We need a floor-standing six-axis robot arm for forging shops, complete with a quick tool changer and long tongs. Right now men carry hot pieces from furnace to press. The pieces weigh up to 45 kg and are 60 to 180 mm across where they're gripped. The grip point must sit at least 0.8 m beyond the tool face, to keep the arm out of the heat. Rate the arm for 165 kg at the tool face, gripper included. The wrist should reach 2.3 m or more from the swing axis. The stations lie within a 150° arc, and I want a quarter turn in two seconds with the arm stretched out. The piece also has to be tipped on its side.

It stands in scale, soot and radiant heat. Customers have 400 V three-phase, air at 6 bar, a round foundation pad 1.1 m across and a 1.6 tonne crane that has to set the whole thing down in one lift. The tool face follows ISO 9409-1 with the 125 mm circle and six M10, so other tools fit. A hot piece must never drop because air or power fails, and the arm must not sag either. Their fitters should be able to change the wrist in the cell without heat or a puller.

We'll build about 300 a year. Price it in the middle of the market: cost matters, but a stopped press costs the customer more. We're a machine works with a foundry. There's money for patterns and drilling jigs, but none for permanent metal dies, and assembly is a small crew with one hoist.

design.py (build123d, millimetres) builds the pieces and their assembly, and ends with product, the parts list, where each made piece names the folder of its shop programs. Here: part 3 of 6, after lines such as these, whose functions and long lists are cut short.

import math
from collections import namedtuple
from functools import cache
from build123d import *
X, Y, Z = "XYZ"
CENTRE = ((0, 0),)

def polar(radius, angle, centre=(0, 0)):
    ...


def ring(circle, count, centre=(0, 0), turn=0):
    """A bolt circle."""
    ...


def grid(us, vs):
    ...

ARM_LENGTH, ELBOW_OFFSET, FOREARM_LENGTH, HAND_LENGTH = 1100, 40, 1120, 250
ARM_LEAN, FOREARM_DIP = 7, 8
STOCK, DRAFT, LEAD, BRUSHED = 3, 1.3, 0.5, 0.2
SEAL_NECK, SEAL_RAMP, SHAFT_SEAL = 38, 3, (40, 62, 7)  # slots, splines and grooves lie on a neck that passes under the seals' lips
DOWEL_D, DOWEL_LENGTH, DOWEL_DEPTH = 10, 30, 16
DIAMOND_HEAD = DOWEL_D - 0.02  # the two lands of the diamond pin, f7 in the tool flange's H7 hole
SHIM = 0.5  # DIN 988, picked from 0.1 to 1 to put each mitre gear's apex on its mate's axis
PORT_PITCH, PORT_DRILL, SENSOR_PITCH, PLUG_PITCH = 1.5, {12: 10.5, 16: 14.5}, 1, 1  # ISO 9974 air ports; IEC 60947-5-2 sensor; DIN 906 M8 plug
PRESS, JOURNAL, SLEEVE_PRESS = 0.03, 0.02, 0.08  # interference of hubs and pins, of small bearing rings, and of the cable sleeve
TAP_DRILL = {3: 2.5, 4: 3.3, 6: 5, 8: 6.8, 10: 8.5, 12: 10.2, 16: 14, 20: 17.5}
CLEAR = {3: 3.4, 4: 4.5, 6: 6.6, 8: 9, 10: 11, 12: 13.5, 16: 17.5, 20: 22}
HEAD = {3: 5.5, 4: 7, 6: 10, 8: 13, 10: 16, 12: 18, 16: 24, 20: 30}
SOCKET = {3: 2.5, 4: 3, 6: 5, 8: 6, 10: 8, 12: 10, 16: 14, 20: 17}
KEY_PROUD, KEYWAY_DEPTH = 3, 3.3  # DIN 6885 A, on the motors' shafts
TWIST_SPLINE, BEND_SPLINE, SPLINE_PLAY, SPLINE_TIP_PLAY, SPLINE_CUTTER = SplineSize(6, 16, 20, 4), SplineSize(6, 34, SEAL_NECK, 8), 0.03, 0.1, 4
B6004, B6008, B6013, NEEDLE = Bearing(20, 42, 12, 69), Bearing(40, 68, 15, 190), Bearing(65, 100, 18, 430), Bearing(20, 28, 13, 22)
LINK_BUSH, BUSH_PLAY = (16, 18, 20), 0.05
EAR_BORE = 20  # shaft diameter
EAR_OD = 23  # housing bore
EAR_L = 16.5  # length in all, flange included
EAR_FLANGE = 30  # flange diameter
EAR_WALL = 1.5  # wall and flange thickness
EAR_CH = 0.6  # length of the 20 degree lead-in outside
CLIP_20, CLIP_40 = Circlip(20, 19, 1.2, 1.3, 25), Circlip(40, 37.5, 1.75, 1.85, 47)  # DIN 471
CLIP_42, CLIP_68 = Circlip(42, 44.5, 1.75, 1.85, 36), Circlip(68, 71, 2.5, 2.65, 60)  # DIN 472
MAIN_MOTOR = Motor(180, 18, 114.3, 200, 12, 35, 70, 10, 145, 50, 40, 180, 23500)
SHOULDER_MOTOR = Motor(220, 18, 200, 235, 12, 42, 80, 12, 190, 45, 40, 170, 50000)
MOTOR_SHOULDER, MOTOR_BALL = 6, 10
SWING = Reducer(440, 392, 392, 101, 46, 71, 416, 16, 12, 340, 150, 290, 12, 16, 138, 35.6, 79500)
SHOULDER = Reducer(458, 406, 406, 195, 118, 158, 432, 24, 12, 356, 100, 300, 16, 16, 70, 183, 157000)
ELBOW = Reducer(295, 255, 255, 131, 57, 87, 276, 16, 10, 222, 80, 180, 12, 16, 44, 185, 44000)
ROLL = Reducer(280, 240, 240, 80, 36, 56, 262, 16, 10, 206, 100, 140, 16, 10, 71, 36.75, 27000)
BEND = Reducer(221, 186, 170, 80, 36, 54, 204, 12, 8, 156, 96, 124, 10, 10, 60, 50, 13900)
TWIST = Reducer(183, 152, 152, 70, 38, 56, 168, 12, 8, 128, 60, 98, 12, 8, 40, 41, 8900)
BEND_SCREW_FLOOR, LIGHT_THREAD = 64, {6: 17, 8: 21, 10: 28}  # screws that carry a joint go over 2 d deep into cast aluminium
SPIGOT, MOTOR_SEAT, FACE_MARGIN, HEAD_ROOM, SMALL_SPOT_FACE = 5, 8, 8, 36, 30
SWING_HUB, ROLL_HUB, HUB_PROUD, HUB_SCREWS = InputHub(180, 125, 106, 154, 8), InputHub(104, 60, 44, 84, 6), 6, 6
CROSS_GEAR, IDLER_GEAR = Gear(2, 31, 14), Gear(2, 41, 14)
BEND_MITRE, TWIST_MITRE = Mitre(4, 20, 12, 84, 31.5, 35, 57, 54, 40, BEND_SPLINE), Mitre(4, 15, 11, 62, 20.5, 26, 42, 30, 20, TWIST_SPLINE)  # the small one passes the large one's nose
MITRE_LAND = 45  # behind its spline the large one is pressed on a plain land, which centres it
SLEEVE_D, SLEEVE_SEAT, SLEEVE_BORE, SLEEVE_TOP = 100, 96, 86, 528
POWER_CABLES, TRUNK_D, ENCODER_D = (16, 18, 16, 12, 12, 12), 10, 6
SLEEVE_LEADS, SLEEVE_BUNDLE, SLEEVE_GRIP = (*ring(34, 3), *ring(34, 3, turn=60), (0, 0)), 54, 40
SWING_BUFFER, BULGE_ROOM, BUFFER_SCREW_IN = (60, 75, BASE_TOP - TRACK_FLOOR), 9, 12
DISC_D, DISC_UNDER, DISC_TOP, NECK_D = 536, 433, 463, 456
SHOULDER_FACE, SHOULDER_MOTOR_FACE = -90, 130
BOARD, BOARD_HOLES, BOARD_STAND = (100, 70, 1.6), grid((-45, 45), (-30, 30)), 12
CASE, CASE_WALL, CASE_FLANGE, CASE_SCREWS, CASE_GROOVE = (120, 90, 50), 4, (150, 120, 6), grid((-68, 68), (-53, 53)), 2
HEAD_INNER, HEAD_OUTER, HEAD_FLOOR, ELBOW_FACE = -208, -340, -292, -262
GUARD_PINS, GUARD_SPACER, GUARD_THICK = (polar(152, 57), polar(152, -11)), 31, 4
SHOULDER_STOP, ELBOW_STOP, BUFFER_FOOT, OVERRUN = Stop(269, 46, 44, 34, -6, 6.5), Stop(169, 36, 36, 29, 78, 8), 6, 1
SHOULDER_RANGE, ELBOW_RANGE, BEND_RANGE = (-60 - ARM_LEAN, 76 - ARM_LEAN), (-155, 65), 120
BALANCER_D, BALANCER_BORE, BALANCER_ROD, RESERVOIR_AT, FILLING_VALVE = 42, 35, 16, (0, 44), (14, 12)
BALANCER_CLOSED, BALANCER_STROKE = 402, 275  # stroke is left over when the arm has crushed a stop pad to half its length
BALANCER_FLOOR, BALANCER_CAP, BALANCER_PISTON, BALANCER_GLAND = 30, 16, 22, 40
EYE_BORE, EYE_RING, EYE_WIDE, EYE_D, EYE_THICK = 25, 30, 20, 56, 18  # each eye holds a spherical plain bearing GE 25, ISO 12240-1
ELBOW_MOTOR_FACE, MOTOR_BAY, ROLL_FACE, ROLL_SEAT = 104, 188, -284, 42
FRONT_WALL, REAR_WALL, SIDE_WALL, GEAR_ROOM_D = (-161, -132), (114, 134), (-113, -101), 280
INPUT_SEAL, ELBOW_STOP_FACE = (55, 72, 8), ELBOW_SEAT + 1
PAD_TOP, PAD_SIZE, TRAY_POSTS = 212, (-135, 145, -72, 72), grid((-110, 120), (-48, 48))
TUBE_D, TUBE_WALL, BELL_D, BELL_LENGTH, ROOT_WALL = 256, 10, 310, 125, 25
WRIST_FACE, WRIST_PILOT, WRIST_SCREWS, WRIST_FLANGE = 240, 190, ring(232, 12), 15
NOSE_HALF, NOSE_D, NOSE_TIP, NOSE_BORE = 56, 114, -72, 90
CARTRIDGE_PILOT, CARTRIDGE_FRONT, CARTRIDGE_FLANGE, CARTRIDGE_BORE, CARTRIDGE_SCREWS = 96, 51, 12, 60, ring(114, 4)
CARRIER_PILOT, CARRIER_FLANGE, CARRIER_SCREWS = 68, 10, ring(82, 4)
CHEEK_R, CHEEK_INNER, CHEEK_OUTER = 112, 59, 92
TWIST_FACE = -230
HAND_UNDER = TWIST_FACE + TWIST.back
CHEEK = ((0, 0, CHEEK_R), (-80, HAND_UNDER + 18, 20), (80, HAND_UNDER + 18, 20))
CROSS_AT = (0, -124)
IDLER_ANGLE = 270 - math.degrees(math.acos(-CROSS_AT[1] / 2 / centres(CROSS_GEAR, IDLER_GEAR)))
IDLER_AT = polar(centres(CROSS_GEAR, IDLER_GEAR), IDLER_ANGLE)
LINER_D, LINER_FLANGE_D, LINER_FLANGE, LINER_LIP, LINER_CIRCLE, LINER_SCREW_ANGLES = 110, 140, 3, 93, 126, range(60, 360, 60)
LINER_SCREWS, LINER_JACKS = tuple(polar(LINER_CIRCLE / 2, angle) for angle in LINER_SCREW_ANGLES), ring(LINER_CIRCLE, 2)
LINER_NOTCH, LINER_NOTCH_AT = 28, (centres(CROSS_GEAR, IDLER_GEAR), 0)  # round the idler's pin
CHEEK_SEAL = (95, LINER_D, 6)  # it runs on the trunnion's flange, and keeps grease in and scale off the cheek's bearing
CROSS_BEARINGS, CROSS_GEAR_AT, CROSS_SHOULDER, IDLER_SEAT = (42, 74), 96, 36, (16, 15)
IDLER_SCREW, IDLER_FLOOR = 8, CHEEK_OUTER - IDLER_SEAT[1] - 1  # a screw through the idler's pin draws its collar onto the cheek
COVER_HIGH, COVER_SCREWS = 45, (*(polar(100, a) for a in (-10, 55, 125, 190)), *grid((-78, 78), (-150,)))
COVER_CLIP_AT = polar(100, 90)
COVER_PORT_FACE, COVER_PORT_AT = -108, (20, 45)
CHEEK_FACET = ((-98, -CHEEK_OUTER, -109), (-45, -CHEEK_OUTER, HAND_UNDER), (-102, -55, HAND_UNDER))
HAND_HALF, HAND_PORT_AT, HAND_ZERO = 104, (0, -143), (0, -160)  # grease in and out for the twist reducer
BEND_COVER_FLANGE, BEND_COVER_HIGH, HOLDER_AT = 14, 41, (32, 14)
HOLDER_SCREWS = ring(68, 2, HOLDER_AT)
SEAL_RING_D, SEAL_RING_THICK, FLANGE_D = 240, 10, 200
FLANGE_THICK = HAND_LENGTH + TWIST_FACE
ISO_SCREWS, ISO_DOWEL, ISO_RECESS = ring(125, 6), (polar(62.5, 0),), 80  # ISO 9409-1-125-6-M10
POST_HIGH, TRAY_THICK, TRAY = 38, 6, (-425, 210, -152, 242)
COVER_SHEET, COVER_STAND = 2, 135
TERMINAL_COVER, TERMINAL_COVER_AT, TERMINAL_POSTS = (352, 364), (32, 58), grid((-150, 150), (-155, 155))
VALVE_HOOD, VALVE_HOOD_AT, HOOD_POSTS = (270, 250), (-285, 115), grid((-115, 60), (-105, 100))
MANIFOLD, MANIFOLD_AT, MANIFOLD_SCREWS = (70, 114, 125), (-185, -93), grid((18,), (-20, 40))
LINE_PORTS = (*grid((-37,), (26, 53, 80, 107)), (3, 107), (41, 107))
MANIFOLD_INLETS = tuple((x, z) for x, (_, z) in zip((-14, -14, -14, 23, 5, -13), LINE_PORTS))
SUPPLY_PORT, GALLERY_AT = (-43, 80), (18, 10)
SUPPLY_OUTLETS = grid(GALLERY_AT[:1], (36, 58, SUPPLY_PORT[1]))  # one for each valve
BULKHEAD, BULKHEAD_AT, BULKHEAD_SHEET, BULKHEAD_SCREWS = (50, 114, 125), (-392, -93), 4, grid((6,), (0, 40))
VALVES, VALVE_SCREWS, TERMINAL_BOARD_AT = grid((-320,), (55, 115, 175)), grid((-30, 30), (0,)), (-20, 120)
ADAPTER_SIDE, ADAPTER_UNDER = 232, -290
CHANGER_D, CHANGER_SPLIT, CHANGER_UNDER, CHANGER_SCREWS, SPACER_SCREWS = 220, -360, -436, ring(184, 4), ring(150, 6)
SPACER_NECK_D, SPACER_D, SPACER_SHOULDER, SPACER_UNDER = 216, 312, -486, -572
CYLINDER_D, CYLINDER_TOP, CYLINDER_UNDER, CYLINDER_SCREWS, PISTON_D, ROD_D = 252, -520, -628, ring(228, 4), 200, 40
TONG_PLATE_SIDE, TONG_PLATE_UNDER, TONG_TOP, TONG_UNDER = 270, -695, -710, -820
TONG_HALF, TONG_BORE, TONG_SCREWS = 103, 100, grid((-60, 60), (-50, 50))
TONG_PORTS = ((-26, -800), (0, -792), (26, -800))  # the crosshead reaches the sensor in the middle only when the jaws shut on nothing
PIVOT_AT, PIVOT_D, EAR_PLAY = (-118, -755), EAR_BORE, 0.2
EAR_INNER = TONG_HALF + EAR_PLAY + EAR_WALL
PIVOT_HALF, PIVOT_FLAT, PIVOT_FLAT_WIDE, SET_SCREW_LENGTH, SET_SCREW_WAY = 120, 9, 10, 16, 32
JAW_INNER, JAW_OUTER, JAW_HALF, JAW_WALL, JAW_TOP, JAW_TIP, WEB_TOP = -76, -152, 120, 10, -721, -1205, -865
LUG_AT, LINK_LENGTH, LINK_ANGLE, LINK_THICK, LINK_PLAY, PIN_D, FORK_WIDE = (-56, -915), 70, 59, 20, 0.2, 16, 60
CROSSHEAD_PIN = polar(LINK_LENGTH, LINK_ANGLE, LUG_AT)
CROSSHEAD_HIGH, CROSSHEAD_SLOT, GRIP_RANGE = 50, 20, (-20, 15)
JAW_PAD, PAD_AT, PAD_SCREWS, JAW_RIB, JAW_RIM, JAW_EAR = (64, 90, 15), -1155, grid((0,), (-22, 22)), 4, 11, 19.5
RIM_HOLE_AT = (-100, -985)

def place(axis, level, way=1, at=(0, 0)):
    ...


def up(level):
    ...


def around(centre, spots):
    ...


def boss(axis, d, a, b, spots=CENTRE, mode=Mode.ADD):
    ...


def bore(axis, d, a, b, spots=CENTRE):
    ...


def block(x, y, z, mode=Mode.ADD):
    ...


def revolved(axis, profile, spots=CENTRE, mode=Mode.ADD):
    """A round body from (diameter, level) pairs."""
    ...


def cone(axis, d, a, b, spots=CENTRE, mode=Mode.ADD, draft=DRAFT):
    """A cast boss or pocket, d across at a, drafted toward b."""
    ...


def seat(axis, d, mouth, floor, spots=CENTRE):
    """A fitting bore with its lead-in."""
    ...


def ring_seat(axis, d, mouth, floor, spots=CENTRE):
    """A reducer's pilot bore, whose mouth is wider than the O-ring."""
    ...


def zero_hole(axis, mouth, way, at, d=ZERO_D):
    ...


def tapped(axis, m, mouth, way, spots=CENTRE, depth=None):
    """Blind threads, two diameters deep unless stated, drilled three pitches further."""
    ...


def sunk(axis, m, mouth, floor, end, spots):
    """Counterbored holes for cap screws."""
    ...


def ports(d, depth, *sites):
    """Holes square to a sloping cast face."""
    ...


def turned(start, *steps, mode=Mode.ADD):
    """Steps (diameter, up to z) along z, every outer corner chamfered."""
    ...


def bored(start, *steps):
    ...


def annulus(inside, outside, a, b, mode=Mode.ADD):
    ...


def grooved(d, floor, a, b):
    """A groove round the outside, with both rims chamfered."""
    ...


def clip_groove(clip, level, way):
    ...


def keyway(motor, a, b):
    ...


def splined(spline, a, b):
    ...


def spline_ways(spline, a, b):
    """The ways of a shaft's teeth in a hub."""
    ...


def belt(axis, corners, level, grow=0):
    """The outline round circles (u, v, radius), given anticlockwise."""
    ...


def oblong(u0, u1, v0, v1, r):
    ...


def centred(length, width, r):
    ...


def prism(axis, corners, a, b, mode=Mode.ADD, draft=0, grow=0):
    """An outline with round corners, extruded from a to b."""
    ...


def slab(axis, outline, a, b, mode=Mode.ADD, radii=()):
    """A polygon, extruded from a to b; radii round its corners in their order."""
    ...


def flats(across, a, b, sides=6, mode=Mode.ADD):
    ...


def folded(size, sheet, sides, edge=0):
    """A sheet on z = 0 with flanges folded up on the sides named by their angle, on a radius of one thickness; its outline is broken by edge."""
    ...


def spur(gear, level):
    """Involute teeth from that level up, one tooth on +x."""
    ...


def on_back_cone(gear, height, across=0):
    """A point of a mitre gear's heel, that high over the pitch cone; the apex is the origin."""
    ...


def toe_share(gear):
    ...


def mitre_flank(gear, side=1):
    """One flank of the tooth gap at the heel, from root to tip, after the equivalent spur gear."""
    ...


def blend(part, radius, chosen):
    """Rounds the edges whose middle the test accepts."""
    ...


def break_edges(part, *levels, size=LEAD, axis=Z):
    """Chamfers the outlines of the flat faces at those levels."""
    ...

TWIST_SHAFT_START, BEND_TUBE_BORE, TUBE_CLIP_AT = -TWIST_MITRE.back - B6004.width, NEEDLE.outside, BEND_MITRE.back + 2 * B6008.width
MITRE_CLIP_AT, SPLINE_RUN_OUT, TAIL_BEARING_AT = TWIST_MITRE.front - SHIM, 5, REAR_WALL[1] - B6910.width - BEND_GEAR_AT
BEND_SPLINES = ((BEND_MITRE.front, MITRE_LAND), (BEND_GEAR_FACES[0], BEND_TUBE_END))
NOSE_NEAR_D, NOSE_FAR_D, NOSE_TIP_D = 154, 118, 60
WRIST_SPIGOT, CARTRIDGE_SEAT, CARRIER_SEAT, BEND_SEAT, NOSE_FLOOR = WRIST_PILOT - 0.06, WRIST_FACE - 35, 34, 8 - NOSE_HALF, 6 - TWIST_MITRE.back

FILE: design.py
@cache
def wrist_skin():
    with BuildPart() as skin:
        revolved(X, [(NOSE_TIP_D, NOSE_TIP - STOCK), (NOSE_TIP_D, 0), (NOSE_D - 12, 5), (NOSE_D, 70), (NOSE_D, 160), (NOSE_D + 24, 198), (TUBE_D - 2, 218), (TUBE_D - 2, WRIST_FACE + SPIGOT + 2)])
        blend(skin, 12, lambda p: any(abs(p.X - x) < 0.1 for x in (160, 198)))
        revolved(Y, [(NOSE_NEAR_D, -NOSE_HALF - STOCK), (NOSE_FAR_D, NOSE_HALF + STOCK)])
    return skin.part


@cache
def wrist_room():
    """The room of the mitre gears"""
    with BuildPart() as room:
        revolved(Y, [(NOSE_BORE + 1, -NOSE_HALF - 30), (NOSE_BORE + 1, 36), (CARRIER_PILOT - 8, 36), (CARRIER_PILOT - 8, NOSE_HALF + 30)])
        bore(X, 52, NOSE_TIP, 4 - TWIST_MITRE.back)
        boss(X, NOSE_BORE, 24, WRIST_FACE + 40)
    return room.part


def make_wrist_body():
    with BuildPart() as body:
        add(wrist_skin())
        add(wrist_room(), mode=Mode.SUBTRACT)
        revolved(X, [(300, NOSE_TIP), (300, WRIST_FACE), (WRIST_SPIGOT, WRIST_FACE), (WRIST_SPIGOT, WRIST_FACE + SPIGOT)], mode=Mode.INTERSECT)
        break_edges(body, WRIST_FACE, WRIST_FACE + SPIGOT, axis=X)
        sunk(X, 10, 205, WRIST_FACE - WRIST_FLANGE, WRIST_FACE, WRIST_SCREWS)
        chamfer(body.edges(Select.LAST).filter_by(GeomType.BSPLINE), BRUSHED)
        seat(X, CARTRIDGE_PILOT, WRIST_FACE + SPIGOT, CARTRIDGE_SEAT)
        tapped(X, 8, WRIST_FACE + SPIGOT, -1, CARTRIDGE_SCREWS)
        for way, pilot, m, screws in ((-1, BEND.spigot, BEND.screw, ring(BEND.circle, BEND.count)), (1, CARRIER_PILOT, 6, CARRIER_SCREWS)):
            bore(Y, 2 * CHEEK_R, way * NOSE_HALF, way * (NOSE_HALF + 10))
            seat(Y, pilot, way * NOSE_HALF, CARRIER_SEAT if way > 0 else BEND_SEAT)
            tapped(Y, m, way * NOSE_HALF, -way, screws)
        seat(X, B6004.outside, NOSE_TIP, -TWIST_MITRE.back)
        bore(X, CROSS_SHOULDER, NOSE_TIP, NOSE_FLOOR)
        bore(X, CLIP_42.groove, TWIST_SHAFT_START - CLIP_42.slot, TWIST_SHAFT_START)
        zero_hole(Z, NOSE_FAR_D / 2 + 2, -1, (0, 45))
    return body.part


def make_tube_cartridge():
    flange, end = WRIST_FACE + SPIGOT, WRIST_FACE + SPIGOT + CARTRIDGE_FLANGE
    with BuildPart() as cartridge:
        turned(CARTRIDGE_FRONT, (84, flange - 36), (CARTRIDGE_PILOT - 0.04, flange), (132, end))
        seat(Z, B6008.outside, CARTRIDGE_FRONT, BEND_MITRE.back + 2 * B6008.width)
        bore(Z, CARTRIDGE_BORE, CARTRIDGE_FRONT, end)
        seat(Z, SHAFT_SEAL[1], end, end - SHAFT_SEAL[2])  # its seal keeps the wrist's grease out of the forearm
        bore(Z, CLIP_68.groove, BEND_MITRE.back - CLIP_68.slot, BEND_MITRE.back)
        bore(Z, CLEAR[8], flange, end, CARTRIDGE_SCREWS)
    return cartridge.part


def mitre_blank(gear):
    tip, root = on_back_cone(gear, gear.module), on_back_cone(gear, -1.5 * gear.module)
    toe = tip * toe_share(gear)
    with BuildPart() as blank:
        revolved(Z, [(2 * toe.X, toe.Z), (2 * tip.X, tip.Z), (2 * root.X, root.Z), (gear.hub, root.Z), (gear.hub, gear.back - SHIM)])
        revolved(Z, [(2 * toe.X + 2, toe.Z - 1), (2 * (toe.X + toe.Z - gear.front), gear.front)], mode=Mode.SUBTRACT)
        boss(Z, gear.outside, gear.nose, gear.back, mode=Mode.INTERSECT)
        if gear is BEND_MITRE:
            bored(gear.front, (gear.spline.minor, MITRE_LAND), (gear.bore - PRESS, gear.back - SHIM))
        else:
            bored(gear.front, (gear.spline.minor, gear.back - SHIM))
    return blank.part


def mitre_gear(gear):
    left, right = mitre_flank(gear), mitre_flank(gear, -1)
    sections = []
    for share in (toe_share(gear) - 0.06, 1.04):
        a, b = [p * share for p in left], [p * share for p in right]
        sections.append(Face(Wire([Edge.make_line(*a[:2]), Edge.make_three_point_arc(*a[1:]), Edge.make_line(a[3], b[3]),
                                   Edge.make_three_point_arc(*b[:0:-1]), Edge.make_line(b[1], b[0]), Edge.make_line(b[0], a[0])])))
    with BuildPart() as wheel:
        add(mitre_blank(gear))
        gap = loft(sections, ruled=True, mode=Mode.PRIVATE)
        with PolarLocations(0, gear.teeth, 180 / gear.teeth):
            add(gap, mode=Mode.SUBTRACT)
        spline_ways(gear.spline, gear.front, gear.back)
    return wheel.part


@cache
def make_bend_mitre_gear():
    return mitre_gear(BEND_MITRE)


@cache
def make_twist_mitre_gear():
    return mitre_gear(TWIST_MITRE)


CROSS_CLIP_AT, CROSS_GEAR_END = CROSS_BEARINGS[1] + B6004.width, CROSS_GEAR_AT + CROSS_GEAR.width
CROSS_ENDS = (TWIST_MITRE.front - 4, CROSS_GEAR_END + 4)
CROSS_SPLINES = ((CROSS_ENDS[0], TWIST_MITRE.back), (CROSS_CLIP_AT, CROSS_ENDS[1]))
CHEEK_JOURNAL = B6013.bore - 0.02  # the inner ring floats, for the bend reducer locates the hand


def make_wrist_trunnion():
    with BuildPart() as carrier:
        turned(CROSS_BEARINGS[0] - 4, (54, NOSE_HALF - 10), (CARRIER_PILOT - 0.03, NOSE_HALF), (CHEEK_SEAL[0], NOSE_HALF + CARRIER_FLANGE), (71, CHEEK_OUTER - B6013.width - 1), (CHEEK_JOURNAL, CHEEK_OUTER))
        bored(CROSS_BEARINGS[0] - 4, (CROSS_SHOULDER, CROSS_BEARINGS[0]), (B6004.outside, CHEEK_OUTER))
        bore(Z, CLIP_42.groove, CROSS_CLIP_AT, CROSS_CLIP_AT + CLIP_42.slot)
        bore(Z, CLEAR[6], NOSE_HALF, NOSE_HALF + CARRIER_FLANGE, CARRIER_SCREWS)
    return carrier.part


LINER_SEATS = (LINER_D - JOURNAL, B6013.outside - JOURNAL)


def make_cheek_liner():
    mouth, top = CHEEK_OUTER - B6013.width - 1, CHEEK_OUTER + LINER_FLANGE
    with BuildPart() as liner:
        turned(mouth, (LINER_SEATS[0], CHEEK_OUTER), (LINER_FLANGE_D, top))
        bored(mouth, (LINER_SEATS[1], CHEEK_OUTER), (LINER_LIP, top))
        bore(Z, LINER_NOTCH, CHEEK_OUTER, top, [LINER_NOTCH_AT])
        bore(Z, CLEAR[6], CHEEK_OUTER, top, LINER_SCREWS)
        bore(Z, 6, CHEEK_OUTER, top, LINER_JACKS)
    return liner.part


@cache
def make_cross_shaft():
    with BuildPart() as shaft:
        turned(CROSS_ENDS[0], (B6004.bore, CROSS_BEARINGS[0] + B6004.width), (25, CROSS_BEARINGS[1]), (B6004.bore, CROSS_ENDS[1]))
        clip_groove(CLIP_20, MITRE_CLIP_AT, -1)
        clip_groove(CLIP_20, CROSS_GEAR_END, 1)
        for ends in CROSS_SPLINES:
            splined(TWIST_SPLINE, *ends)
    return shaft.part


@cache
def make_cross_gear():
    with BuildPart() as wheel:
        spur(CROSS_GEAR, CROSS_GEAR_AT)
        boss(Z, TWIST_MITRE.hub, CROSS_CLIP_AT, CROSS_GEAR_AT)
        bored(CROSS_CLIP_AT, (TWIST_SPLINE.minor, CROSS_GEAR_END))
        spline_ways(TWIST_SPLINE, CROSS_CLIP_AT, CROSS_GEAR_END)
    return wheel.part


def make_idler_gear():
    with BuildPart() as wheel:
        spur(IDLER_GEAR, CROSS_GEAR_AT)
        bored(CROSS_GEAR_AT, (CROSS_SHOULDER, CROSS_GEAR_END - B6004.width), (B6004.outside - JOURNAL, CROSS_GEAR_END))
    return wheel.part


def make_idler_pin():
    with BuildPart() as pin:
        turned(CHEEK_OUTER - IDLER_SEAT[1], (IDLER_SEAT[0] + PRESS, CHEEK_OUTER), (25, CROSS_GEAR_END - B6004.width), (B6004.bore, CROSS_ENDS[1]))
        clip_groove(CLIP_20, CROSS_GEAR_END, 1)
        bore(Z, CLEAR[IDLER_SCREW], IDLER_FLOOR, CROSS_ENDS[1])
    return pin.part


HAND_PORTS = [place(X, way * HAND_HALF, way, HAND_PORT_AT) for way in (1, -1)]


@cache
def tilt_skin():
    with BuildPart() as skin:
        for way in (-1, 1):
            prism(Y, CHEEK, 0, way * (CHEEK_OUTER + STOCK), draft=DRAFT, grow=2)
        a, b, c = map(Vector, CHEEK_FACET)
        split(bisect_by=Plane(a, z_dir=(b - a).cross(c - a)))
    return skin.part


@cache
def tilt_room():
    """The gap in which the wrist body swings, and the room of the last mitre pair."""
    roof = -(NOSE_D / 2 + 3) / math.sin(math.radians(BEND_RANGE))
    with BuildPart() as room:
        slab(Y, [polar(150, 90 + BEND_RANGE, (0, roof)), (0, roof), polar(150, 90 - BEND_RANGE, (0, roof)), (130, 130), (-130, 130)], -CHEEK_INNER, CHEEK_INNER)
        boss(Y, NOSE_NEAR_D + 7, -CHEEK_INNER, CHEEK_INNER)
        boss(Y, BEND.pilot - 2 * STOCK, -CHEEK_OUTER - 30, -CHEEK_INNER)
        boss(Y, LINER_D - 2 * STOCK, 0, CHEEK_OUTER + 30)
        prism(Y, ((0, HAND_UNDER, 42), (*CROSS_AT, 36)), -38, CROSS_BEARINGS[0] - 4)
        boss(Z, TWIST.tail - 2 * STOCK, HAND_UNDER - 40, TWIST_FACE + TWIST.length + 3)
    return room.part


def make_tilt_housing():
    with BuildPart() as housing:
        add(tilt_skin())
        add(tilt_room(), mode=Mode.SUBTRACT)
        block((-200, 200), (-CHEEK_OUTER, CHEEK_OUTER), (HAND_UNDER, 200), Mode.INTERSECT)
        ring_seat(Y, BEND.pilot, -CHEEK_OUTER, 1 - CHEEK_INNER)
        tapped(Y, BEND.case_screw, -CHEEK_OUTER, 1, ring(BEND.case_circle, BEND.case_count), LIGHT_THREAD[8])
        seat(Y, LINER_D, CHEEK_OUTER, CHEEK_INNER - 1)
        tapped(Y, 6, CHEEK_OUTER, -1, [polar(LINER_CIRCLE / 2, IDLER_ANGLE + angle) for angle in LINER_SCREW_ANGLES], LIGHT_THREAD[6])
        seat(Y, B6004.outside, CHEEK_OUTER, CROSS_BEARINGS[0], [CROSS_AT])
        bore(Y, CROSS_SHOULDER, CROSS_BEARINGS[0] - 6, CHEEK_OUTER, [CROSS_AT])
        bore(Y, CLIP_42.groove, CROSS_CLIP_AT, CROSS_CLIP_AT + CLIP_42.slot, [CROSS_AT])
        seat(Y, IDLER_SEAT[0], CHEEK_OUTER, IDLER_FLOOR, [IDLER_AT])
        bore(Y, IDLER_SCREW, CHEEK_INNER - 1, IDLER_FLOOR, [IDLER_AT])
        tapped(Y, 6, CHEEK_OUTER, -1, COVER_SCREWS, LIGHT_THREAD[6])
        ring_seat(Z, TWIST.tail, HAND_UNDER, TWIST_FACE + TWIST.length + 1)
        tapped(Z, TWIST.case_screw, HAND_UNDER, 1, ring(TWIST.case_circle, TWIST.case_count), LIGHT_THREAD[8])
        ports(8, 12, *HAND_PORTS)
        ports(TAP_DRILL[8], 70, *HAND_PORTS)
        zero_hole(Z, CHEEK_R, -1, (0, (CHEEK_INNER + CHEEK_OUTER) / 2))
        zero_hole(X, HAND_HALF - 2, -1, HAND_ZERO)
    return housing.part


COVER_ROOM = ((0, 0, 88), (*IDLER_AT, 50), (*CROSS_AT, 40), (-IDLER_AT[0], IDLER_AT[1], 50))


@cache
def gear_cover_skin():
    with BuildPart() as skin:
        prism(Y, CHEEK, -2, COVER_HIGH + 1, draft=DRAFT)
        prism(Y, COVER_ROOM, -3, COVER_HIGH - 9, Mode.SUBTRACT, 3)
        blend(skin, 4, lambda p: abs(p.Y - COVER_HIGH - 1) < 0.1 or abs(p.Y - COVER_HIGH + 9) < 0.1)
        prism(Y, oblong(COVER_PORT_FACE - 0.3, -90, COVER_PORT_AT[1] - 12, COVER_PORT_AT[1] + 12, 4), -2, COVER_PORT_AT[0] + 12, draft=DRAFT)
    return skin.part


def make_gear_cover():
    with BuildPart() as cover:
        add(gear_cover_skin())
        bore(Y, 500, -5, 0)
        sunk(Y, 6, COVER_HIGH + 2, COVER_HIGH - 5, 0, COVER_SCREWS)
        bore(Y, 8, 0, COVER_HIGH + 2)
        tapped(Y, 8, COVER_HIGH + 1, -1, [COVER_CLIP_AT])
        bore(X, 8, COVER_PORT_FACE - 1, COVER_PORT_FACE + 12, [COVER_PORT_AT])
        bore(X, TAP_DRILL[8], COVER_PORT_FACE, -60, [COVER_PORT_AT])
    return cover.part


def make_bend_cover():
    with BuildPart() as cover:
        turned(0, (2 * CHEEK_R, BEND_COVER_FLANGE), (BEND.tail + 14, BEND_COVER_HIGH + 4))
        seat(Z, BEND.tail + 0.1, 0, BEND.length - BEND.back + 6)
        seat(Z, 150, BEND_COVER_HIGH + 4, BEND_COVER_HIGH)
        bore(Z, 20, 0, BEND_COVER_HIGH)  # M20 x 1.5
        bore(Z, CLEAR[BEND.case_screw], 0, BEND_COVER_FLANGE, ring(BEND.case_circle, BEND.case_count))
        bore(Z, 6, 0, BEND_COVER_HIGH, HOLDER_SCREWS)
    return cover.part


def make_clamp_ring():
    with BuildPart() as clamp:
        turned(-SEAL_RING_THICK, (SEAL_RING_D, 13))
        bored(-SEAL_RING_THICK, (TWIST.pilot + 0.2, 0), (TWIST.outside + 1, 13))
        grooved(SEAL_RING_D, SEAL_RING_D - 14, -6, -1)
        bore(Z, CLEAR[TWIST.case_screw], -SEAL_RING_THICK, 0, ring(TWIST.case_circle, TWIST.case_count))
    return clamp.part


FLANGE_SCREW_FLOOR = 8.5


def make_tool_flange():
    with BuildPart() as flange:
        turned(0, (FLANGE_D, FLANGE_THICK + 25))
        bored(0, (ISO_RECESS, 8), (TWIST.spigot, FLANGE_THICK), (FLANGE_D - 14, FLANGE_THICK + 25))
        sunk(Z, TWIST.screw, 0, FLANGE_SCREW_FLOOR, FLANGE_THICK, ring(TWIST.circle, TWIST.count))
        bore(Z, 10, 0, FLANGE_THICK, ISO_SCREWS)  # ISO 9409-1: six M10 and a 10 H7 pin hole
        bore(Z, DOWEL_D, 0, DOWEL_DEPTH - 1, ISO_DOWEL)
        zero_hole(X, FLANGE_D / 2, -1, (0, FLANGE_THICK / 2))
    return flange.part


# ================================================================ valve box
def spacer(d, m, high):
    with BuildPart() as post:
        turned(0, (d, high))
        bore(Z, CLEAR[m], 0, high)
    return post.part


@cache
def make_tray_post():
    return spacer(36, 12, POST_HIGH)


@cache
def make_guard_spacer():
    return spacer(22, 10, GUARD_SPACER)


COVER_POSTS = around(TERMINAL_COVER_AT, TERMINAL_POSTS) + around(VALVE_HOOD_AT, HOOD_POSTS)
VALVE_MOUNTS = tuple(spot for at in VALVES for spot in around(at, VALVE_SCREWS))
TRAY_OUTLINE, TRAY_WINDOW_AT = oblong(*TRAY, 8), (120, 150)
TRAY_WINDOW = tuple((*at, 25) for at in ring(28, 4, TRAY_WINDOW_AT))


def make_valve_tray():
    with BuildPart() as tray:
        prism(Z, TRAY_OUTLINE, 0, TRAY_THICK)
        break_edges(tray, 0, TRAY_THICK)
        bore(Z, CLEAR[12], 0, TRAY_THICK, TRAY_POSTS)
        bore(Z, CLEAR[8], 0, TRAY_THICK, around(MANIFOLD_AT, MANIFOLD_SCREWS))
        bore(Z, 6, 0, TRAY_THICK, COVER_POSTS + around(BULKHEAD_AT, BULKHEAD_SCREWS))
        bore(Z, 4, 0, TRAY_THICK, VALVE_MOUNTS)
        bore(Z, 3, 0, TRAY_THICK, around(TERMINAL_BOARD_AT, BOARD_HOLES))
        bore(Z, 4, 0, TRAY_THICK, around(TERMINAL_BOARD_AT, CASE_SCREWS))
        prism(Z, TRAY_WINDOW, 0, TRAY_THICK, Mode.SUBTRACT)  # way of the signal cables
    return tray.part


COVER_WINDOW, COVER_SLOT, HOOD_NOTCH = oblong(-150, 60, 30, 115, 12), oblong(-142, 60, 78, 106, 8), oblong(65, 200, 20, 200, 10)


def make_terminal_cover(edge=BRUSHED):
    with BuildPart() as cover:
        folded((*TERMINAL_COVER, COVER_STAND + COVER_SHEET - 1), COVER_SHEET, (0, 90, 180, 270), edge)
        bore(Z, CLEAR[6], 0, COVER_SHEET, TERMINAL_POSTS)
        prism(X, COVER_WINDOW, -TERMINAL_COVER[0], 0, Mode.SUBTRACT)  # way to the valves
        prism(Y, COVER_SLOT, 0, TERMINAL_COVER[1], Mode.SUBTRACT)
        if edge:
            chamfer([rim for wall in cover.faces().filter_by(Plane.XY, reverse=True) for opening in wall.inner_wires() for rim in opening.edges()], edge)
    return cover.part


def make_valve_hood():
    with BuildPart() as hood:
        folded((*VALVE_HOOD, COVER_STAND + COVER_SHEET - 1), COVER_SHEET, (90, 270))
        bore(Z, CLEAR[6], 0, COVER_SHEET, [(u, -v) for u, v in HOOD_POSTS])
        prism(Y, HOOD_NOTCH, 0, VALVE_HOOD[1], Mode.SUBTRACT)  # way to the manifold
    return hood.part


MANIFOLD_OUTLINE = tuple(oblong(-MANIFOLD[1] / 2, MANIFOLD[1] / 2, 0, MANIFOLD[2], r)[k] for k, r in enumerate((16, 4, 4, 16)))  # its two near edges are well rounded


def make_manifold():
    length, width, high = MANIFOLD
    with BuildPart() as manifold:
        prism(X, MANIFOLD_OUTLINE, -length / 2, length / 2)
        for outlet, inlet in zip(LINE_PORTS, MANIFOLD_INLETS):
            bore(X, PORT_DRILL[12], -length / 2, inlet[0] + 8, [outlet])
            bore(Y, PORT_DRILL[12], outlet[0], width / 2, [inlet])
        bore(X, 12, -length / 2, 13 - length / 2, LINE_PORTS)
        # the supply, shared out by an upright gallery that is plugged at its foot
        bore(X, PORT_DRILL[12], GALLERY_AT[0] - 8, length / 2, [SUPPLY_PORT])
        bore(X, 12, length / 2 - 13, length / 2, [SUPPLY_PORT])
        for outlet, end in zip(SUPPLY_OUTLETS, (GALLERY_AT[1], GALLERY_AT[1], SUPPLY_PORT[0])):
            bore(Y, PORT_DRILL[12], end, width / 2, [outlet])
        bore(Z, PORT_DRILL[12], 0, SUPPLY_PORT[1], [GALLERY_AT])
        bore(Z, 12, 0, 18, [GALLERY_AT])
        bore(Y, 12, width / 2 - 10, width / 2, MANIFOLD_INLETS + SUPPLY_OUTLETS)
        tapped(Z, 8, 0, 1, MANIFOLD_SCREWS)
    return manifold.part


def make_bulkhead():
    with BuildPart() as bracket:
        folded(BULKHEAD, BULKHEAD_SHEET, (180,))
        bore(X, 17, -BULKHEAD[0], 0, LINE_PORTS)
        bore(Z, CLEAR[6], 0, BULKHEAD_SHEET, BULKHEAD_SCREWS)
    return bracket.part


# ================================================================ tongs
ADAPTER_OUTLINE, ADAPTER_TOP = centred(ADAPTER_SIDE, ADAPTER_SIDE, 14), centred(ADAPTER_SIDE - 10, ADAPTER_SIDE - 10, 20)
ADAPTER_STEP, ISO_SPIGOT = -HAND_LENGTH - 18, ISO_RECESS - 0.04


def make_adapter_plate():
    with BuildPart() as plate:
        prism(Z, ADAPTER_OUTLINE, ADAPTER_UNDER, ADAPTER_STEP)
        prism(Z, ADAPTER_TOP, ADAPTER_STEP, -HAND_LENGTH)
        boss(Z, ISO_SPIGOT, -HAND_LENGTH, SPIGOT - HAND_LENGTH)
        break_edges(plate, ADAPTER_UNDER, ADAPTER_STEP, -HAND_LENGTH, SPIGOT - HAND_LENGTH)
        sunk(Z, 10, ADAPTER_UNDER, ADAPTER_UNDER + 15, -HAND_LENGTH, ISO_SCREWS)
        bore(Z, DOWEL_D, -HAND_LENGTH - DOWEL_DEPTH, -HAND_LENGTH, ISO_DOWEL)
        tapped(Y, 8, -ADAPTER_SIDE / 2, 1, grid((-85, 85), (ADAPTER_UNDER + 11,)))
        tapped(Z, 12, ADAPTER_UNDER, 1, CHANGER_SCREWS)
        seat(Z, ISO_RECESS, ADAPTER_UNDER, ADAPTER_UNDER + SPIGOT + 1)
    return plate.part


def make_tool_spacer():
    with BuildPart() as body:
        turned(SPACER_UNDER, (SPACER_D, SPACER_SHOULDER), (SPACER_NECK_D, CHANGER_UNDER))
        grooved(SPACER_D, SPACER_D - 12, SPACER_SHOULDER - 23, SPACER_SHOULDER - 18)
        bored(SPACER_UNDER, (SPACER_D - 16, CYLINDER_TOP - 5), (CYLINDER_D + 0.3, CYLINDER_TOP), (SPACER_NECK_D - 20, CHANGER_UNDER - 22), (ISO_RECESS, CHANGER_UNDER))
        bore(Z, CLEAR[12], CHANGER_UNDER - 22, CHANGER_UNDER, SPACER_SCREWS)
        tapped(Z, 12, CYLINDER_TOP, 1, CYLINDER_SCREWS, 23)
    return body.part


TONG_SCREW_FLOOR, CYLINDER_SCREW_FLOOR = TONG_TOP - 70, CYLINDER_UNDER - 32
TONG_PLATE = tuple((*polar(side * (TONG_PLATE_SIDE / 2 - 16), angle + 90, polar(TONG_PLATE_SIDE / 2 - 4, angle)), 4) for angle in (0, 90, 180, 270) for side in (-1, 1))
TONG_BOSS_D, TONG_ROOM = TONG_PLATE_SIDE - 6, TONG_BORE + 10
REBATE_HALF, REBATE_WALL, REBATE_TOP = 80, 124, -672
TONG_REBATES = [oblong(-REBATE_HALF, REBATE_HALF, *sorted((way * REBATE_WALL, way * 160)), 12) for way in (-1, 1)]
PLATE_WELL, PLATE_WELL_FLOOR = (TONG_BORE + 14, 206), TONG_TOP + 33  # pockets take weight off the wrist
CORNER_WELLS = [oblong(*sorted((u * 54, u * 93)), *sorted((v * 68, v * 100)), 12) for u, v in grid((-1, 1), (-1, 1))]
BODY_WELLS, BODY_WELL_FLOOR = (centred(88, 200, 14), oblong(-95, -40, -34, 34, 12), *CORNER_WELLS), TONG_UNDER + 8


def make_tong_plate():
    with BuildPart() as plate:
        prism(Z, TONG_PLATE, TONG_PLATE_UNDER, CYLINDER_UNDER)
        break_edges(plate, TONG_PLATE_UNDER, CYLINDER_UNDER)
        boss(Z, TONG_BOSS_D, TONG_TOP, TONG_PLATE_UNDER)
        seat(Z, TONG_BORE, CYLINDER_UNDER, TONG_TOP)
        annulus(*PLATE_WELL, PLATE_WELL_FLOOR, CYLINDER_UNDER, Mode.SUBTRACT)
        for rebate in TONG_REBATES:
            prism(Z, rebate, TONG_TOP, REBATE_TOP, Mode.SUBTRACT)
        break_edges(plate, TONG_TOP)
        sunk(Z, 12, TONG_TOP, CYLINDER_SCREW_FLOOR, CYLINDER_UNDER, CYLINDER_SCREWS)
        tapped(Z, 12, TONG_TOP, 1, TONG_SCREWS)
    return plate.part


TONG_OUTLINE = tuple((x, y, 6) for x, y in ((6 - TONG_HALF, -132), (-35, -142), (35, -142), (TONG_HALF - 6, -132), (TONG_HALF - 6, 132), (35, 142), (-35, 142), (6 - TONG_HALF, 132)))
PIVOTS = (PIVOT_AT, (-PIVOT_AT[0], PIVOT_AT[1]))
TONG_FLUTE_D, TONG_FLUTES = 22, (*grid((-20, 20), (-157, 157)), *grid((-60, 60), (-153, 153)), *grid((-112,), (-38, 38)))
SET_SCREWS = tuple((0, y) for y, _ in PIVOTS)


def make_tong_body():
    with BuildPart() as body:
        prism(Z, TONG_OUTLINE, TONG_UNDER, TONG_TOP)
        break_edges(body, TONG_UNDER, TONG_TOP)
        bore(Z, TONG_ROOM, TONG_UNDER, TONG_TOP)
        bore(Z, TONG_FLUTE_D, TONG_UNDER, TONG_TOP, TONG_FLUTES)
        for well in BODY_WELLS:
            prism(Z, well, BODY_WELL_FLOOR, TONG_TOP, Mode.SUBTRACT)
        sunk(Z, 12, TONG_UNDER, TONG_SCREW_FLOOR, TONG_TOP, TONG_SCREWS)
        bore(X, PIVOT_D, -TONG_HALF, TONG_HALF, PIVOTS)
        bore(Z, CLEAR[8], TONG_UNDER, TONG_UNDER + SET_SCREW_WAY, SET_SCREWS)
        bore(Z, 8, TONG_UNDER, PIVOT_AT[1], SET_SCREWS)
        bore(X, 12, 40, TONG_HALF, TONG_PORTS)  # two for cooling air, one for the grip sensor
    return body.part


@cache
def make_pivot_pin():
    with BuildPart() as pin:
        turned(-PIVOT_HALF, (PIVOT_D, PIVOT_HALF))
        for way in (-1, 1):
            annulus(PIVOT_D - BUSH_PLAY, EAR_OD, way * TONG_HALF, way * PIVOT_HALF, Mode.SUBTRACT)
        block((-PIVOT_D, PIVOT_D), (-PIVOT_D, -PIVOT_FLAT), (-PIVOT_FLAT_WIDE / 2, PIVOT_FLAT_WIDE / 2), Mode.SUBTRACT)
    return pin.part


@cache
def jaw_skin():
    shield = ((0, JAW_TIP + 40, 40), (-30, -940, JAW_HALF + 30), (JAW_HALF - 20, JAW_TOP + 20, 20), (-200, JAW_TOP + 20, 20), (-200, JAW_TIP + 20, 20))
    ears = ((JAW_HALF - JAW_EAR + 100, JAW_TOP + 60, 100), (JAW_HALF - JAW_EAR + 100, TONG_UNDER, 100))
    with BuildPart() as channel:
        prism(Y, shield, JAW_INNER - JAW_WALL, JAW_INNER - 90, draft=-DRAFT, grow=-JAW_RIM)
        prism(Y, ears, JAW_INNER - JAW_WALL, JAW_INNER - 90, Mode.SUBTRACT, DRAFT)
        mirror(about=Plane.YZ, mode=Mode.INTERSECT)
    with BuildPart() as skin:
        prism(Y, shield, JAW_INNER, JAW_INNER - 90, draft=DRAFT)
        mirror(about=Plane.YZ, mode=Mode.INTERSECT)
        slab(X, [(JAW_INNER, JAW_TOP), (JAW_OUTER, JAW_TOP - 3), (JAW_OUTER, -980), (-102, JAW_TIP - 5), (JAW_INNER, JAW_TIP - 5)], -2 * JAW_HALF, 2 * JAW_HALF, Mode.INTERSECT, (0, 24, 400))
        add(channel.part, mode=Mode.SUBTRACT)
        prism(Y, oblong(3 - TONG_HALF, TONG_HALF - 3, WEB_TOP, JAW_TOP + 60, 40), JAW_INNER - JAW_WALL - 1, JAW_INNER + 1, Mode.SUBTRACT, 3)
        prism(Y, oblong(-FORK_WIDE / 2 - 1, FORK_WIDE / 2 + 1, LUG_AT[1] - 22, LUG_AT[1] + 22, 6), JAW_INNER, LUG_AT[0] + 18, draft=2)  # fork of the link
        prism(Y, oblong(10 - JAW_HALF, JAW_HALF - 10, LUG_AT[1] - 26, LUG_AT[1] + 26, 8), JAW_INNER, JAW_INNER + JAW_RIB, draft=20)  # a rib takes its pull to the rims
    return skin.part


PAD_SEAT, PAD_SUNK = oblong(-90, 90, JAW_TIP - 15, PAD_AT + JAW_PAD[1] / 2 + 2, 12), 2
JAW_GAP = oblong(-EAR_INNER, EAR_INNER, TONG_UNDER - 22, JAW_TOP + 30, 12)
FORK_SLOT, LINK_SLOT = (oblong(-LINK_THICK / 2 - LINK_PLAY, LINK_THICK / 2 + LINK_PLAY, middle - 50, middle + 50, 9) for middle in (LUG_AT[1], 0))

@cache
def make_jaw():
    with BuildPart() as jaw:
        add(jaw_skin())
        prism(Y, JAW_GAP, JAW_OUTER, JAW_INNER, Mode.SUBTRACT)
        prism(Y, FORK_SLOT, JAW_INNER + 1, 0, Mode.SUBTRACT)
        prism(Y, PAD_SEAT, JAW_INNER - PAD_SUNK, JAW_INNER + 1, Mode.SUBTRACT)
        bore(X, EAR_OD, -2 * JAW_HALF, 2 * JAW_HALF, [PIVOT_AT])
        bore(X, CLEAR[8], -2 * JAW_HALF, 2 * JAW_HALF, [RIM_HOLE_AT])
        bore(X, PIN_D - PRESS, -FORK_WIDE, FORK_WIDE, [LUG_AT])
        bore(Y, 8, JAW_INNER - JAW_WALL - 1, JAW_INNER, around((0, PAD_AT), PAD_SCREWS))
    return jaw.part


PAD_OUTLINE, PAD_GROOVES, PAD_GROOVE_DEPTH = centred(*JAW_PAD[:2], 16), (-38, -6, 0, 6, 38), 2


@cache
def make_jaw_pad():
    length, width, thick = JAW_PAD
    with BuildPart() as pad:
        prism(Z, PAD_OUTLINE, 0, thick)
        for v in PAD_GROOVES:
            slab(X, [(v - PAD_GROOVE_DEPTH, thick), (v, thick - PAD_GROOVE_DEPTH), (v + PAD_GROOVE_DEPTH, thick)], -length, length, Mode.SUBTRACT)
        sunk(Z, 8, thick, thick - 9, 0, PAD_SCREWS)
    return pad.part


LINK_EYES, LINK_EYE_R = ((0, 0), (LINK_LENGTH, 0)), 17
LINK_OUTLINE, LINK_EYE = [(*at, LINK_EYE_R) for at in LINK_EYES], LINK_BUSH[1]


@cache
def make_tong_link():
    with BuildPart() as link:
        prism(Z, LINK_OUTLINE, 0, LINK_THICK)
        seat(Z, LINK_EYE, LINK_THICK, 0, LINK_EYES)
    return link.part


CROSSHEAD, CROSSHEAD_EYES = centred(FORK_WIDE, 76, 6), ((CROSSHEAD_PIN[0], 0), (-CROSSHEAD_PIN[0], 0))


def make_crosshead():
    with BuildPart() as head:
        prism(Z, CROSSHEAD, -LINK_EYE_R, CROSSHEAD_HIGH)
        prism(Z, LINK_SLOT, -LINK_EYE_R, CROSSHEAD_SLOT, Mode.SUBTRACT)
        bore(X, PIN_D - PRESS, -FORK_WIDE, FORK_WIDE, CROSSHEAD_EYES)
        bore(Z, 16, CROSSHEAD_SLOT, CROSSHEAD_HIGH)
    return head.part


# ================================================================ bought parts
@cache
def make_cap_screw(m, length):
    with BuildPart() as screw:
        revolved(Z, [(m, -length), (m, 0), (HEAD[m], 0), (HEAD[m], m)])
        flats(SOCKET[m], m / 2, m, mode=Mode.SUBTRACT)
    return screw.part


@cache
def make_washered_screw(m, length):
    with BuildPart() as screw:
        with Locations((0, 0, 2)):
            add(make_cap_screw(m, length))
        boss(Z, 2 * m, 0, 2)
    return screw.part


@cache
def make_hex_bolt(m, length):
    with BuildPart() as bolt:
        boss(Z, m, -length, 0)
        flats(HEAD[m], 0, 0.625 * m)
    return bolt.part


@cache
def make_nut(m, across, high):
    with BuildPart() as nut:
        with BuildSketch():
            RegularPolygon(across / 2, 6, major_radius=False)
        extrude(amount=high)
        with Locations((0, 0, high / 2)):
            Cone(0.48 * across + 1.73 * high, 0.48 * across, high, mode=Mode.INTERSECT)
            Cylinder(m / 2, high, mode=Mode.SUBTRACT)
    return nut.part


@cache
def make_set_screw(m, length):
    with BuildPart() as screw:
        boss(Z, m, -length, 0)
        flats(m / 2, -0.4 * m, 0, mode=Mode.SUBTRACT)
    return screw.part


@cache
def make_pin(d, length):
    with BuildPart() as pin:
        boss(Z, d, 0, length)
    return pin.part


def make_diamond_pin():
    with BuildPart() as pin:
        turned(0, (DOWEL_D + PRESS, DOWEL_DEPTH - 1), (DIAMOND_HEAD, DOWEL_LENGTH))
        with BuildPart(mode=Mode.SUBTRACT):  # relieved toward the spigot, so that it only clocks
            boss(Z, DOWEL_D + 2, DOWEL_DEPTH, DOWEL_LENGTH)
            slab(Z, ((4, 0), (0, 7), (-4, 0), (0, -7)), DOWEL_DEPTH, DOWEL_LENGTH, Mode.SUBTRACT)
    return pin.part


@cache
def make_washer(inside, outside, thick):
    with BuildPart() as washer:
        annulus(inside, outside, 0, thick)
    return washer.part


@cache
def make_shaft_seal(inside, outside, width):
    with BuildPart() as seal:
        annulus(inside, outside, 0, width)
        annulus(inside + 3, outside - 3, 2, width, Mode.SUBTRACT)
    return seal.part


@cache
def make_link_bush():
    inside, outside, length = LINK_BUSH
    with BuildPart() as bush:
        annulus(inside + BUSH_PLAY, outside + PRESS, 0, length)
    return bush.part


def make_ear_bush():
    lead = EAR_CH * math.tan(math.radians(20))
    with BuildPart() as bush:
        with Locations((0, 0, EAR_WALL - EAR_L)):
            Cylinder(EAR_OD / 2, EAR_L, align=(Align.CENTER, Align.CENTER, Align.MIN))
        chamfer(bush.edges().filter_by(GeomType.CIRCLE).sort_by(Axis.Z)[0], EAR_CH, lead, reference=bush.faces().filter_by(GeomType.CYLINDER)[0])
        Cylinder(EAR_FLANGE / 2, EAR_WALL, align=(Align.CENTER, Align.CENTER, Align.MIN))
        Cylinder(EAR_BORE / 2, 3 * EAR_L, mode=Mode.SUBTRACT)
        fillet(bush.edges().filter_by(GeomType.CIRCLE).group_by(Axis.Z)[-1].sort_by(SortBy.RADIUS)[0], 0.9 * EAR_WALL)  # the bend
        with Locations((0, -EAR_FLANGE / 2, 0)):
            Box(0.1 + 0.008 * EAR_OD, EAR_FLANGE, 3 * EAR_L, mode=Mode.SUBTRACT)  # the joint
    return bush.part


@cache
def make_circlip(clip):
    with BuildPart() as circlip:
        annulus(*sorted((clip.groove, clip.rim)), 0, clip.thick)
        block((-clip.seat, 0), (-2, 2), (0, clip.thick), Mode.SUBTRACT)
    return circlip.part


def race(bearing, share):
    return bearing.bore + share * (bearing.outside - bearing.bore)


@cache
def make_inner_ring(bearing):
    with BuildPart() as inner:
        boss(Z, race(bearing, 0.33), 0, bearing.width)
        boss(Z, race(bearing, 0.5), 0.3 * bearing.width, 0.7 * bearing.width)
        bored(0, (bearing.bore, bearing.width))
    return inner.part


@cache
def make_outer_ring(bearing):
    with BuildPart() as outer:
        turned(0, (bearing.outside, bearing.width))
        bore(Z, race(bearing, 0.68), 0, bearing.width)
        annulus(race(bearing, 0.33) + 0.1, race(bearing, 0.8), 1, bearing.width - 1)
        bore(Z, race(bearing, 0.5) + 0.1, 0.3 * bearing.width - 0.05, 0.7 * bearing.width + 0.05)
    return outer.part


@cache
def make_needle_cup():
    with BuildPart() as cup:
        annulus(NEEDLE.bore + 1, NEEDLE.outside - 0.03, 0, NEEDLE.width)  # its play in an H8 bore
        bore(Z, race(NEEDLE, 0.5), 1, NEEDLE.width - 1)
    return cup.part


def motor_bearings(motor):
    return [up(level) for level in (7, motor.flange + motor.stack - 9)]


@cache
def make_ball_cage(motor):
    circle = motor.shaft + 6.05 + MOTOR_BALL
    with BuildPart() as cage:
        annulus(circle - 3, circle + 3, -1.5, 1.5)
        with PolarLocations(circle / 2, 7, 20):
            Sphere(MOTOR_BALL / 2)
    return cage.part


def motor_levels(motor):
    """Where stator, brake and encoder end."""
    stator = motor.flange + motor.stack
    return stator, stator + motor.brake, stator + motor.brake + motor.cap


def motor_plugs(motor):
    """The mouths of the keyed power and encoder plugs."""
    stator, brake, cap = motor_levels(motor)
    return (motor.square / 2 + 20, 0, stator + 30), (0.28 * motor.tail + 13, 0, cap + 5)


def motor_can(motor, a, b):
    half, corner = motor.square / 2 - 2, (motor.circle - HEAD[motor.screw] - 6) / math.sqrt(2)
    quarter = ((half, corner - half), (corner - half, half))
    slab(Z, [(sx * u, sy * v) for sx, sy in ((1, 1), (-1, 1), (-1, -1), (1, -1)) for u, v in quarter[::sx * sy]], a, b)


@cache
def make_stator(motor):
    end, (x, _, z) = motor_levels(motor)[0], motor_plugs(motor)[0]
    with BuildPart() as stator:
        prism(Z, centred(motor.square, motor.square, 14), 0, motor.flange)
        boss(Z, motor.pilot - 0.04, -MOTOR_SHOULDER + 1, 0)
        motor_can(motor, motor.flange, end)
        block((0, x), (-14, 14), (end - 40, end - 8))
        boss(Z, 34, end - 42, z, [(x, 0)])
        bore(Z, motor.shaft + 6.1, -MOTOR_SHOULDER, end)
        bore(Z, 0.6 * motor.square + 2, motor.flange + 4, end - 18)
        with Locations(*motor_bearings(motor)):
            Cylinder(motor.shaft / 2 + 3.05 + MOTOR_BALL, MOTOR_BALL + 0.1, mode=Mode.SUBTRACT)
        bore(Z, CLEAR[motor.screw], 0, motor.flange, ring(motor.circle, 4))
    return stator.part


@cache
def make_rotor(motor):
    stator, brake, cap = motor_levels(motor)
    with BuildPart() as rotor:
        turned(-motor.reach, (motor.shaft, -MOTOR_SHOULDER), (motor.shaft + 6, motor.flange + 4.1), (0.6 * motor.square, stator - 18.1), (motor.shaft + 6, stator + 12),
               (0.65 * motor.tail, stator + 20), (motor.shaft, brake), (12, brake + 12), (44, brake + 15))
        with BuildSketch(Plane((0, 0, -motor.reach / 2 - 3), x_dir=(0, 0, 1), z_dir=(1, 0, 0))) as key:
            SlotOverall(motor.reach - 16, motor.key)
        extrude(key.sketch, motor.shaft / 2 + KEY_PROUD)
        bore(Z, motor.screw, -motor.reach, 2.5 * motor.screw - motor.reach)
    return rotor.part


@cache
def make_brake(motor):
    stator, end, _ = motor_levels(motor)
    with BuildPart() as brake:
        motor_can(motor._replace(square=motor.tail, circle=motor.circle + motor.tail - motor.square), stator, end)
        bore(Z, motor.shaft + 8, stator, end)
        bore(Z, 0.65 * motor.tail + 4, stator + 11.7, stator + 20.3)
    return brake.part


@cache
def make_encoder(motor):
    (_, start, end), (x, _, z) = motor_levels(motor), motor_plugs(motor)[1]
    with BuildPart() as encoder:
        cone(Z, 0.56 * motor.tail, start, end, draft=5)
        block((0, x), (-8, 8), (start + 8, start + 28))
        boss(Z, 20, start + 6, z, [(x, 0)])
        bore(Z, 46, start, start + 16)
    return encoder.part


@cache
def make_reducer_case(unit):
    with BuildPart() as case:
        turned(3, (unit.pilot - 0.04, unit.front), (unit.outside, unit.back), (unit.tail - 0.04, unit.length))
        if unit is BEND:  # its end wall carries the tail of the input shaft
            annulus(20.1, unit.tail - 2, unit.length, unit.length + 5)
            bore(Z, 20, unit.length, unit.length + 5, ring(unit.circle, unit.count, turn=FOREARM_DIP))
        bore(Z, unit.output + 0.1, 0, unit.length + 1)
        bore(Z, unit.output + 12, 0, 11)
        bore(Z, unit.output + 8.1, 17.95, unit.back - 1.95)
        annulus(unit.pilot - 4.8, unit.pilot + 1, o_ring_level(unit) - 2, o_ring_level(unit) + 2, Mode.SUBTRACT)
        bore(Z, CLEAR[unit.case_screw], unit.front, unit.back, ring(unit.case_circle, unit.case_count))
    return case.part


@cache
def make_reducer_output(unit):
    with BuildPart() as output:
        turned(-SPIGOT, (unit.spigot - 0.03, 0), (unit.output, 18), (unit.output + 8, unit.back - 2), (unit.output, unit.length))
        bore(Z, unit.hollow, -SPIGOT, unit.length)
        bore(Z, unit.hollow + 10, 24.95, 40.05)
        if unit in HUBS:
            bore(Z, HUBS[unit].outside + 2, unit.length - 19, unit.length)
        if unit is BEND:
            sunk(Z, unit.screw, unit.length, BEND_SCREW_FLOOR, 0, ring(unit.circle, unit.count))
        else:
            bore(Z, unit.screw, 0, 2 * unit.screw, ring(unit.circle, unit.count))
    return output.part


HUBS = {SWING: SWING_HUB, ROLL: ROLL_HUB}
MOTOR_FACES = {SHOULDER: (SHOULDER_MOTOR, SHOULDER_MOTOR_FACE - SHOULDER_FACE), ELBOW: (MAIN_MOTOR, ELBOW_MOTOR_FACE - ELBOW_FACE)}
STUBS = {BEND: (BEND_MITRE, -NOSE_HALF, 1), TWIST: (TWIST_MITRE, CROSS_AT[1] - TWIST_FACE, -1)}


@cache
def make_reducer_input(unit):
    with BuildPart() as shaft:
        turned(15, (unit.hollow - 0.1, 25), (unit.hollow + 9.9, 40), (unit.hollow - 0.1, unit.length - 18))
        if unit in HUBS:
            hub, face = HUBS[unit], unit.length + HUB_PROUD
            turned(unit.length - 18, (hub.outside, face), (hub.pilot - 0.03, face + SPIGOT))
            bore(Z, hub.bore, 0, face + SPIGOT)
            bore(Z, hub.screw, face - 2 * hub.screw, face, ring(hub.circle, HUB_SCREWS))
        elif unit in MOTOR_FACES:
            motor, face = MOTOR_FACES[unit]
            mouth, floor = face - MOTOR_SHOULDER, face - motor.reach - 1
            boss(Z, 32, unit.length - 20, mouth)
            boss(Z, motor.shaft + 17, floor - 6, mouth)
            bore(Z, motor.shaft, floor, mouth)
            keyway(motor, floor, mouth)
        else:
            gear, apex, way = STUBS[unit]
            tip, root = (apex + way * level for level in (BEND_SPLINES if unit is BEND else CROSS_SPLINES)[0])
            boss(Z, gear.spline.major, 30, tip)
            boss(Z, gear.bore, 30, root + way * 2 * SHIM)
            splined(gear.spline, tip, root)
            boss(Z, gear.bore + 8, 30, apex + way * gear.back)
        if unit is BEND:
            boss(Z, 20, 30, unit.length + 4)
        if unit is TWIST:
            clip_groove(CLIP_20, apex - MITRE_CLIP_AT, 1)
        if unit is ELBOW:  # the seal's collar
            near, far = (level - ELBOW_FACE for level in SIDE_WALL)
            revolved(Z, [(INPUT_SEAL[0], near - 6), (INPUT_SEAL[0], far), (INPUT_SEAL[0] - 4, far + 5)])
    return shaft.part


def o_ring_level(unit):
    return unit.front - 8 if unit is BEND else unit.back + 7


@cache
def make_reducer_o_ring(unit):
    with BuildPart() as o_ring:
        with Locations((0, 0, o_ring_level(unit))):
            Torus(unit.pilot / 2 - 0.9, 1.5)
    return o_ring.part


@cache
def make_reducer_seal(unit):
    with BuildPart() as seal:
        annulus(unit.output - 1.6, unit.output + 12, 3, 11)
        annulus(unit.output + 3, unit.output + 9, 5, 11, Mode.SUBTRACT)
    return seal.part


def make_v_ring():
    inner, outer = NECK_D / 2, NECK_D / 2 + 14
    with BuildPart() as v_ring:
        with BuildSketch(Plane.XZ) as section:
            Polygon((inner, 6), (inner + 5, 6), (outer - 3, -0.5), (outer, -0.5), (inner + 7, 8), (outer, 8), (outer, 20), (inner, 20), align=None)
        revolve(section.sketch, Axis.Z)
    return v_ring.part


def make_sleeve_grip():
    with BuildPart() as grip:
        turned(0, (SLEEVE_BORE + 2, SLEEVE_GRIP))  # squeezed by the sleeve
        for d, at in zip((*POWER_CABLES, TRUNK_D), SLEEVE_LEADS):
            bore(Z, d, 0, SLEEVE_GRIP, [at])
    return grip.part


def make_sleeve_boot():
    with BuildPart() as boot:
        revolved(Z, [(SLEEVE_BORE, -15), (SLEEVE_BORE, 0), (SLEEVE_D + 14, 0), (SLEEVE_D + 14, 4), (SLEEVE_BUNDLE + 8, 24)])
        revolved(Z, [(SLEEVE_BORE - 10, -15), (SLEEVE_BORE - 10, 8), (SLEEVE_BUNDLE, 18), (SLEEVE_BUNDLE, 24)], mode=Mode.SUBTRACT)
    return boot.part


@cache
def make_stop_buffer(stop):
    with BuildPart() as buffer:
        prism(Z, centred(stop.wide, stop.long, 4), 0, stop.high)
        sunk(Z, 8, stop.high, BUFFER_FOOT, 0, CENTRE)
    return buffer.part


@cache
def make_swing_buffer():
    wide, long, high = SWING_BUFFER
    with BuildPart() as buffer:
        prism(Z, oblong(-wide / 2, wide / 2, BUFFER_SCREW_IN - long, BUFFER_SCREW_IN, 4), 0, high)
        sunk(Z, 8, high, BUFFER_FOOT, 0, CENTRE)
    return buffer.part


def balancer_eye(at):
    boss(Y, EYE_D, -EYE_THICK / 2, EYE_THICK / 2, [(at, 0)])
    boss(Y, EYE_RING, -EYE_WIDE / 2, EYE_WIDE / 2, [(at, 0)])
    for way in (-1, 1):
        seat(Y, EYE_BORE, way * EYE_WIDE / 2, 0, [(at, 0)])


def make_balancer_barrel():
    """The gas lies round the rod, and in a second tube that opens into the gland."""
    gland, ends = BALANCER_FLOOR + BALANCER_PISTON + BALANCER_STROKE, [(*at, BALANCER_D / 2 + LEAD) for at in (*CENTRE, RESERVOIR_AT)]
    with BuildPart() as barrel:
        balancer_eye(0)
        prism(X, ends, -BALANCER_FLOOR - BALANCER_CAP / 2, -BALANCER_FLOOR + BALANCER_CAP / 2)
        boss(X, BALANCER_D, -gland, -BALANCER_FLOOR - BALANCER_CAP / 2, (*CENTRE, RESERVOIR_AT))
        prism(X, ends, -gland - BALANCER_GLAND, -gland)
        boss(Z, FILLING_VALVE[0], RESERVOIR_AT[1], RESERVOIR_AT[1] + BALANCER_D / 2 + FILLING_VALVE[1], [(-gland - BALANCER_GLAND / 2, 0)])
        bore(X, BALANCER_BORE, -gland, -BALANCER_FLOOR)
        bore(X, BALANCER_ROD + 0.1, -gland - BALANCER_GLAND, -gland)
    return barrel.part


def make_balancer_rod():
    with BuildPart() as rod:
        balancer_eye(-BALANCER_CLOSED)
        boss(X, BALANCER_ROD, EYE_RING / 2 + 5 - BALANCER_CLOSED, -BALANCER_FLOOR)
        boss(X, BALANCER_BORE - 0.1, -BALANCER_FLOOR - BALANCER_PISTON, -BALANCER_FLOOR)
    return rod.part


def make_dome_buffer():
    with BuildPart() as buffer:
        boss(Z, 34, 0, 20)
        fillet(buffer.edges().sort_by(Axis.Z)[-1], 13)
        boss(Z, 10, -10, 0)
    return buffer.part


CASE_OUTLINE, GLAND_HIGH = centred(*CASE[:2], 8), 24


def case_band(a, b, play=0, mode=Mode.ADD):
    """The gasket of a board's case, or its groove."""
    extrude(Face(belt(Z, CASE_OUTLINE, a, 5 + play), [belt(Z, CASE_OUTLINE, a, 2 - play)]), b - a, dir=(0, 0, 1), mode=mode)
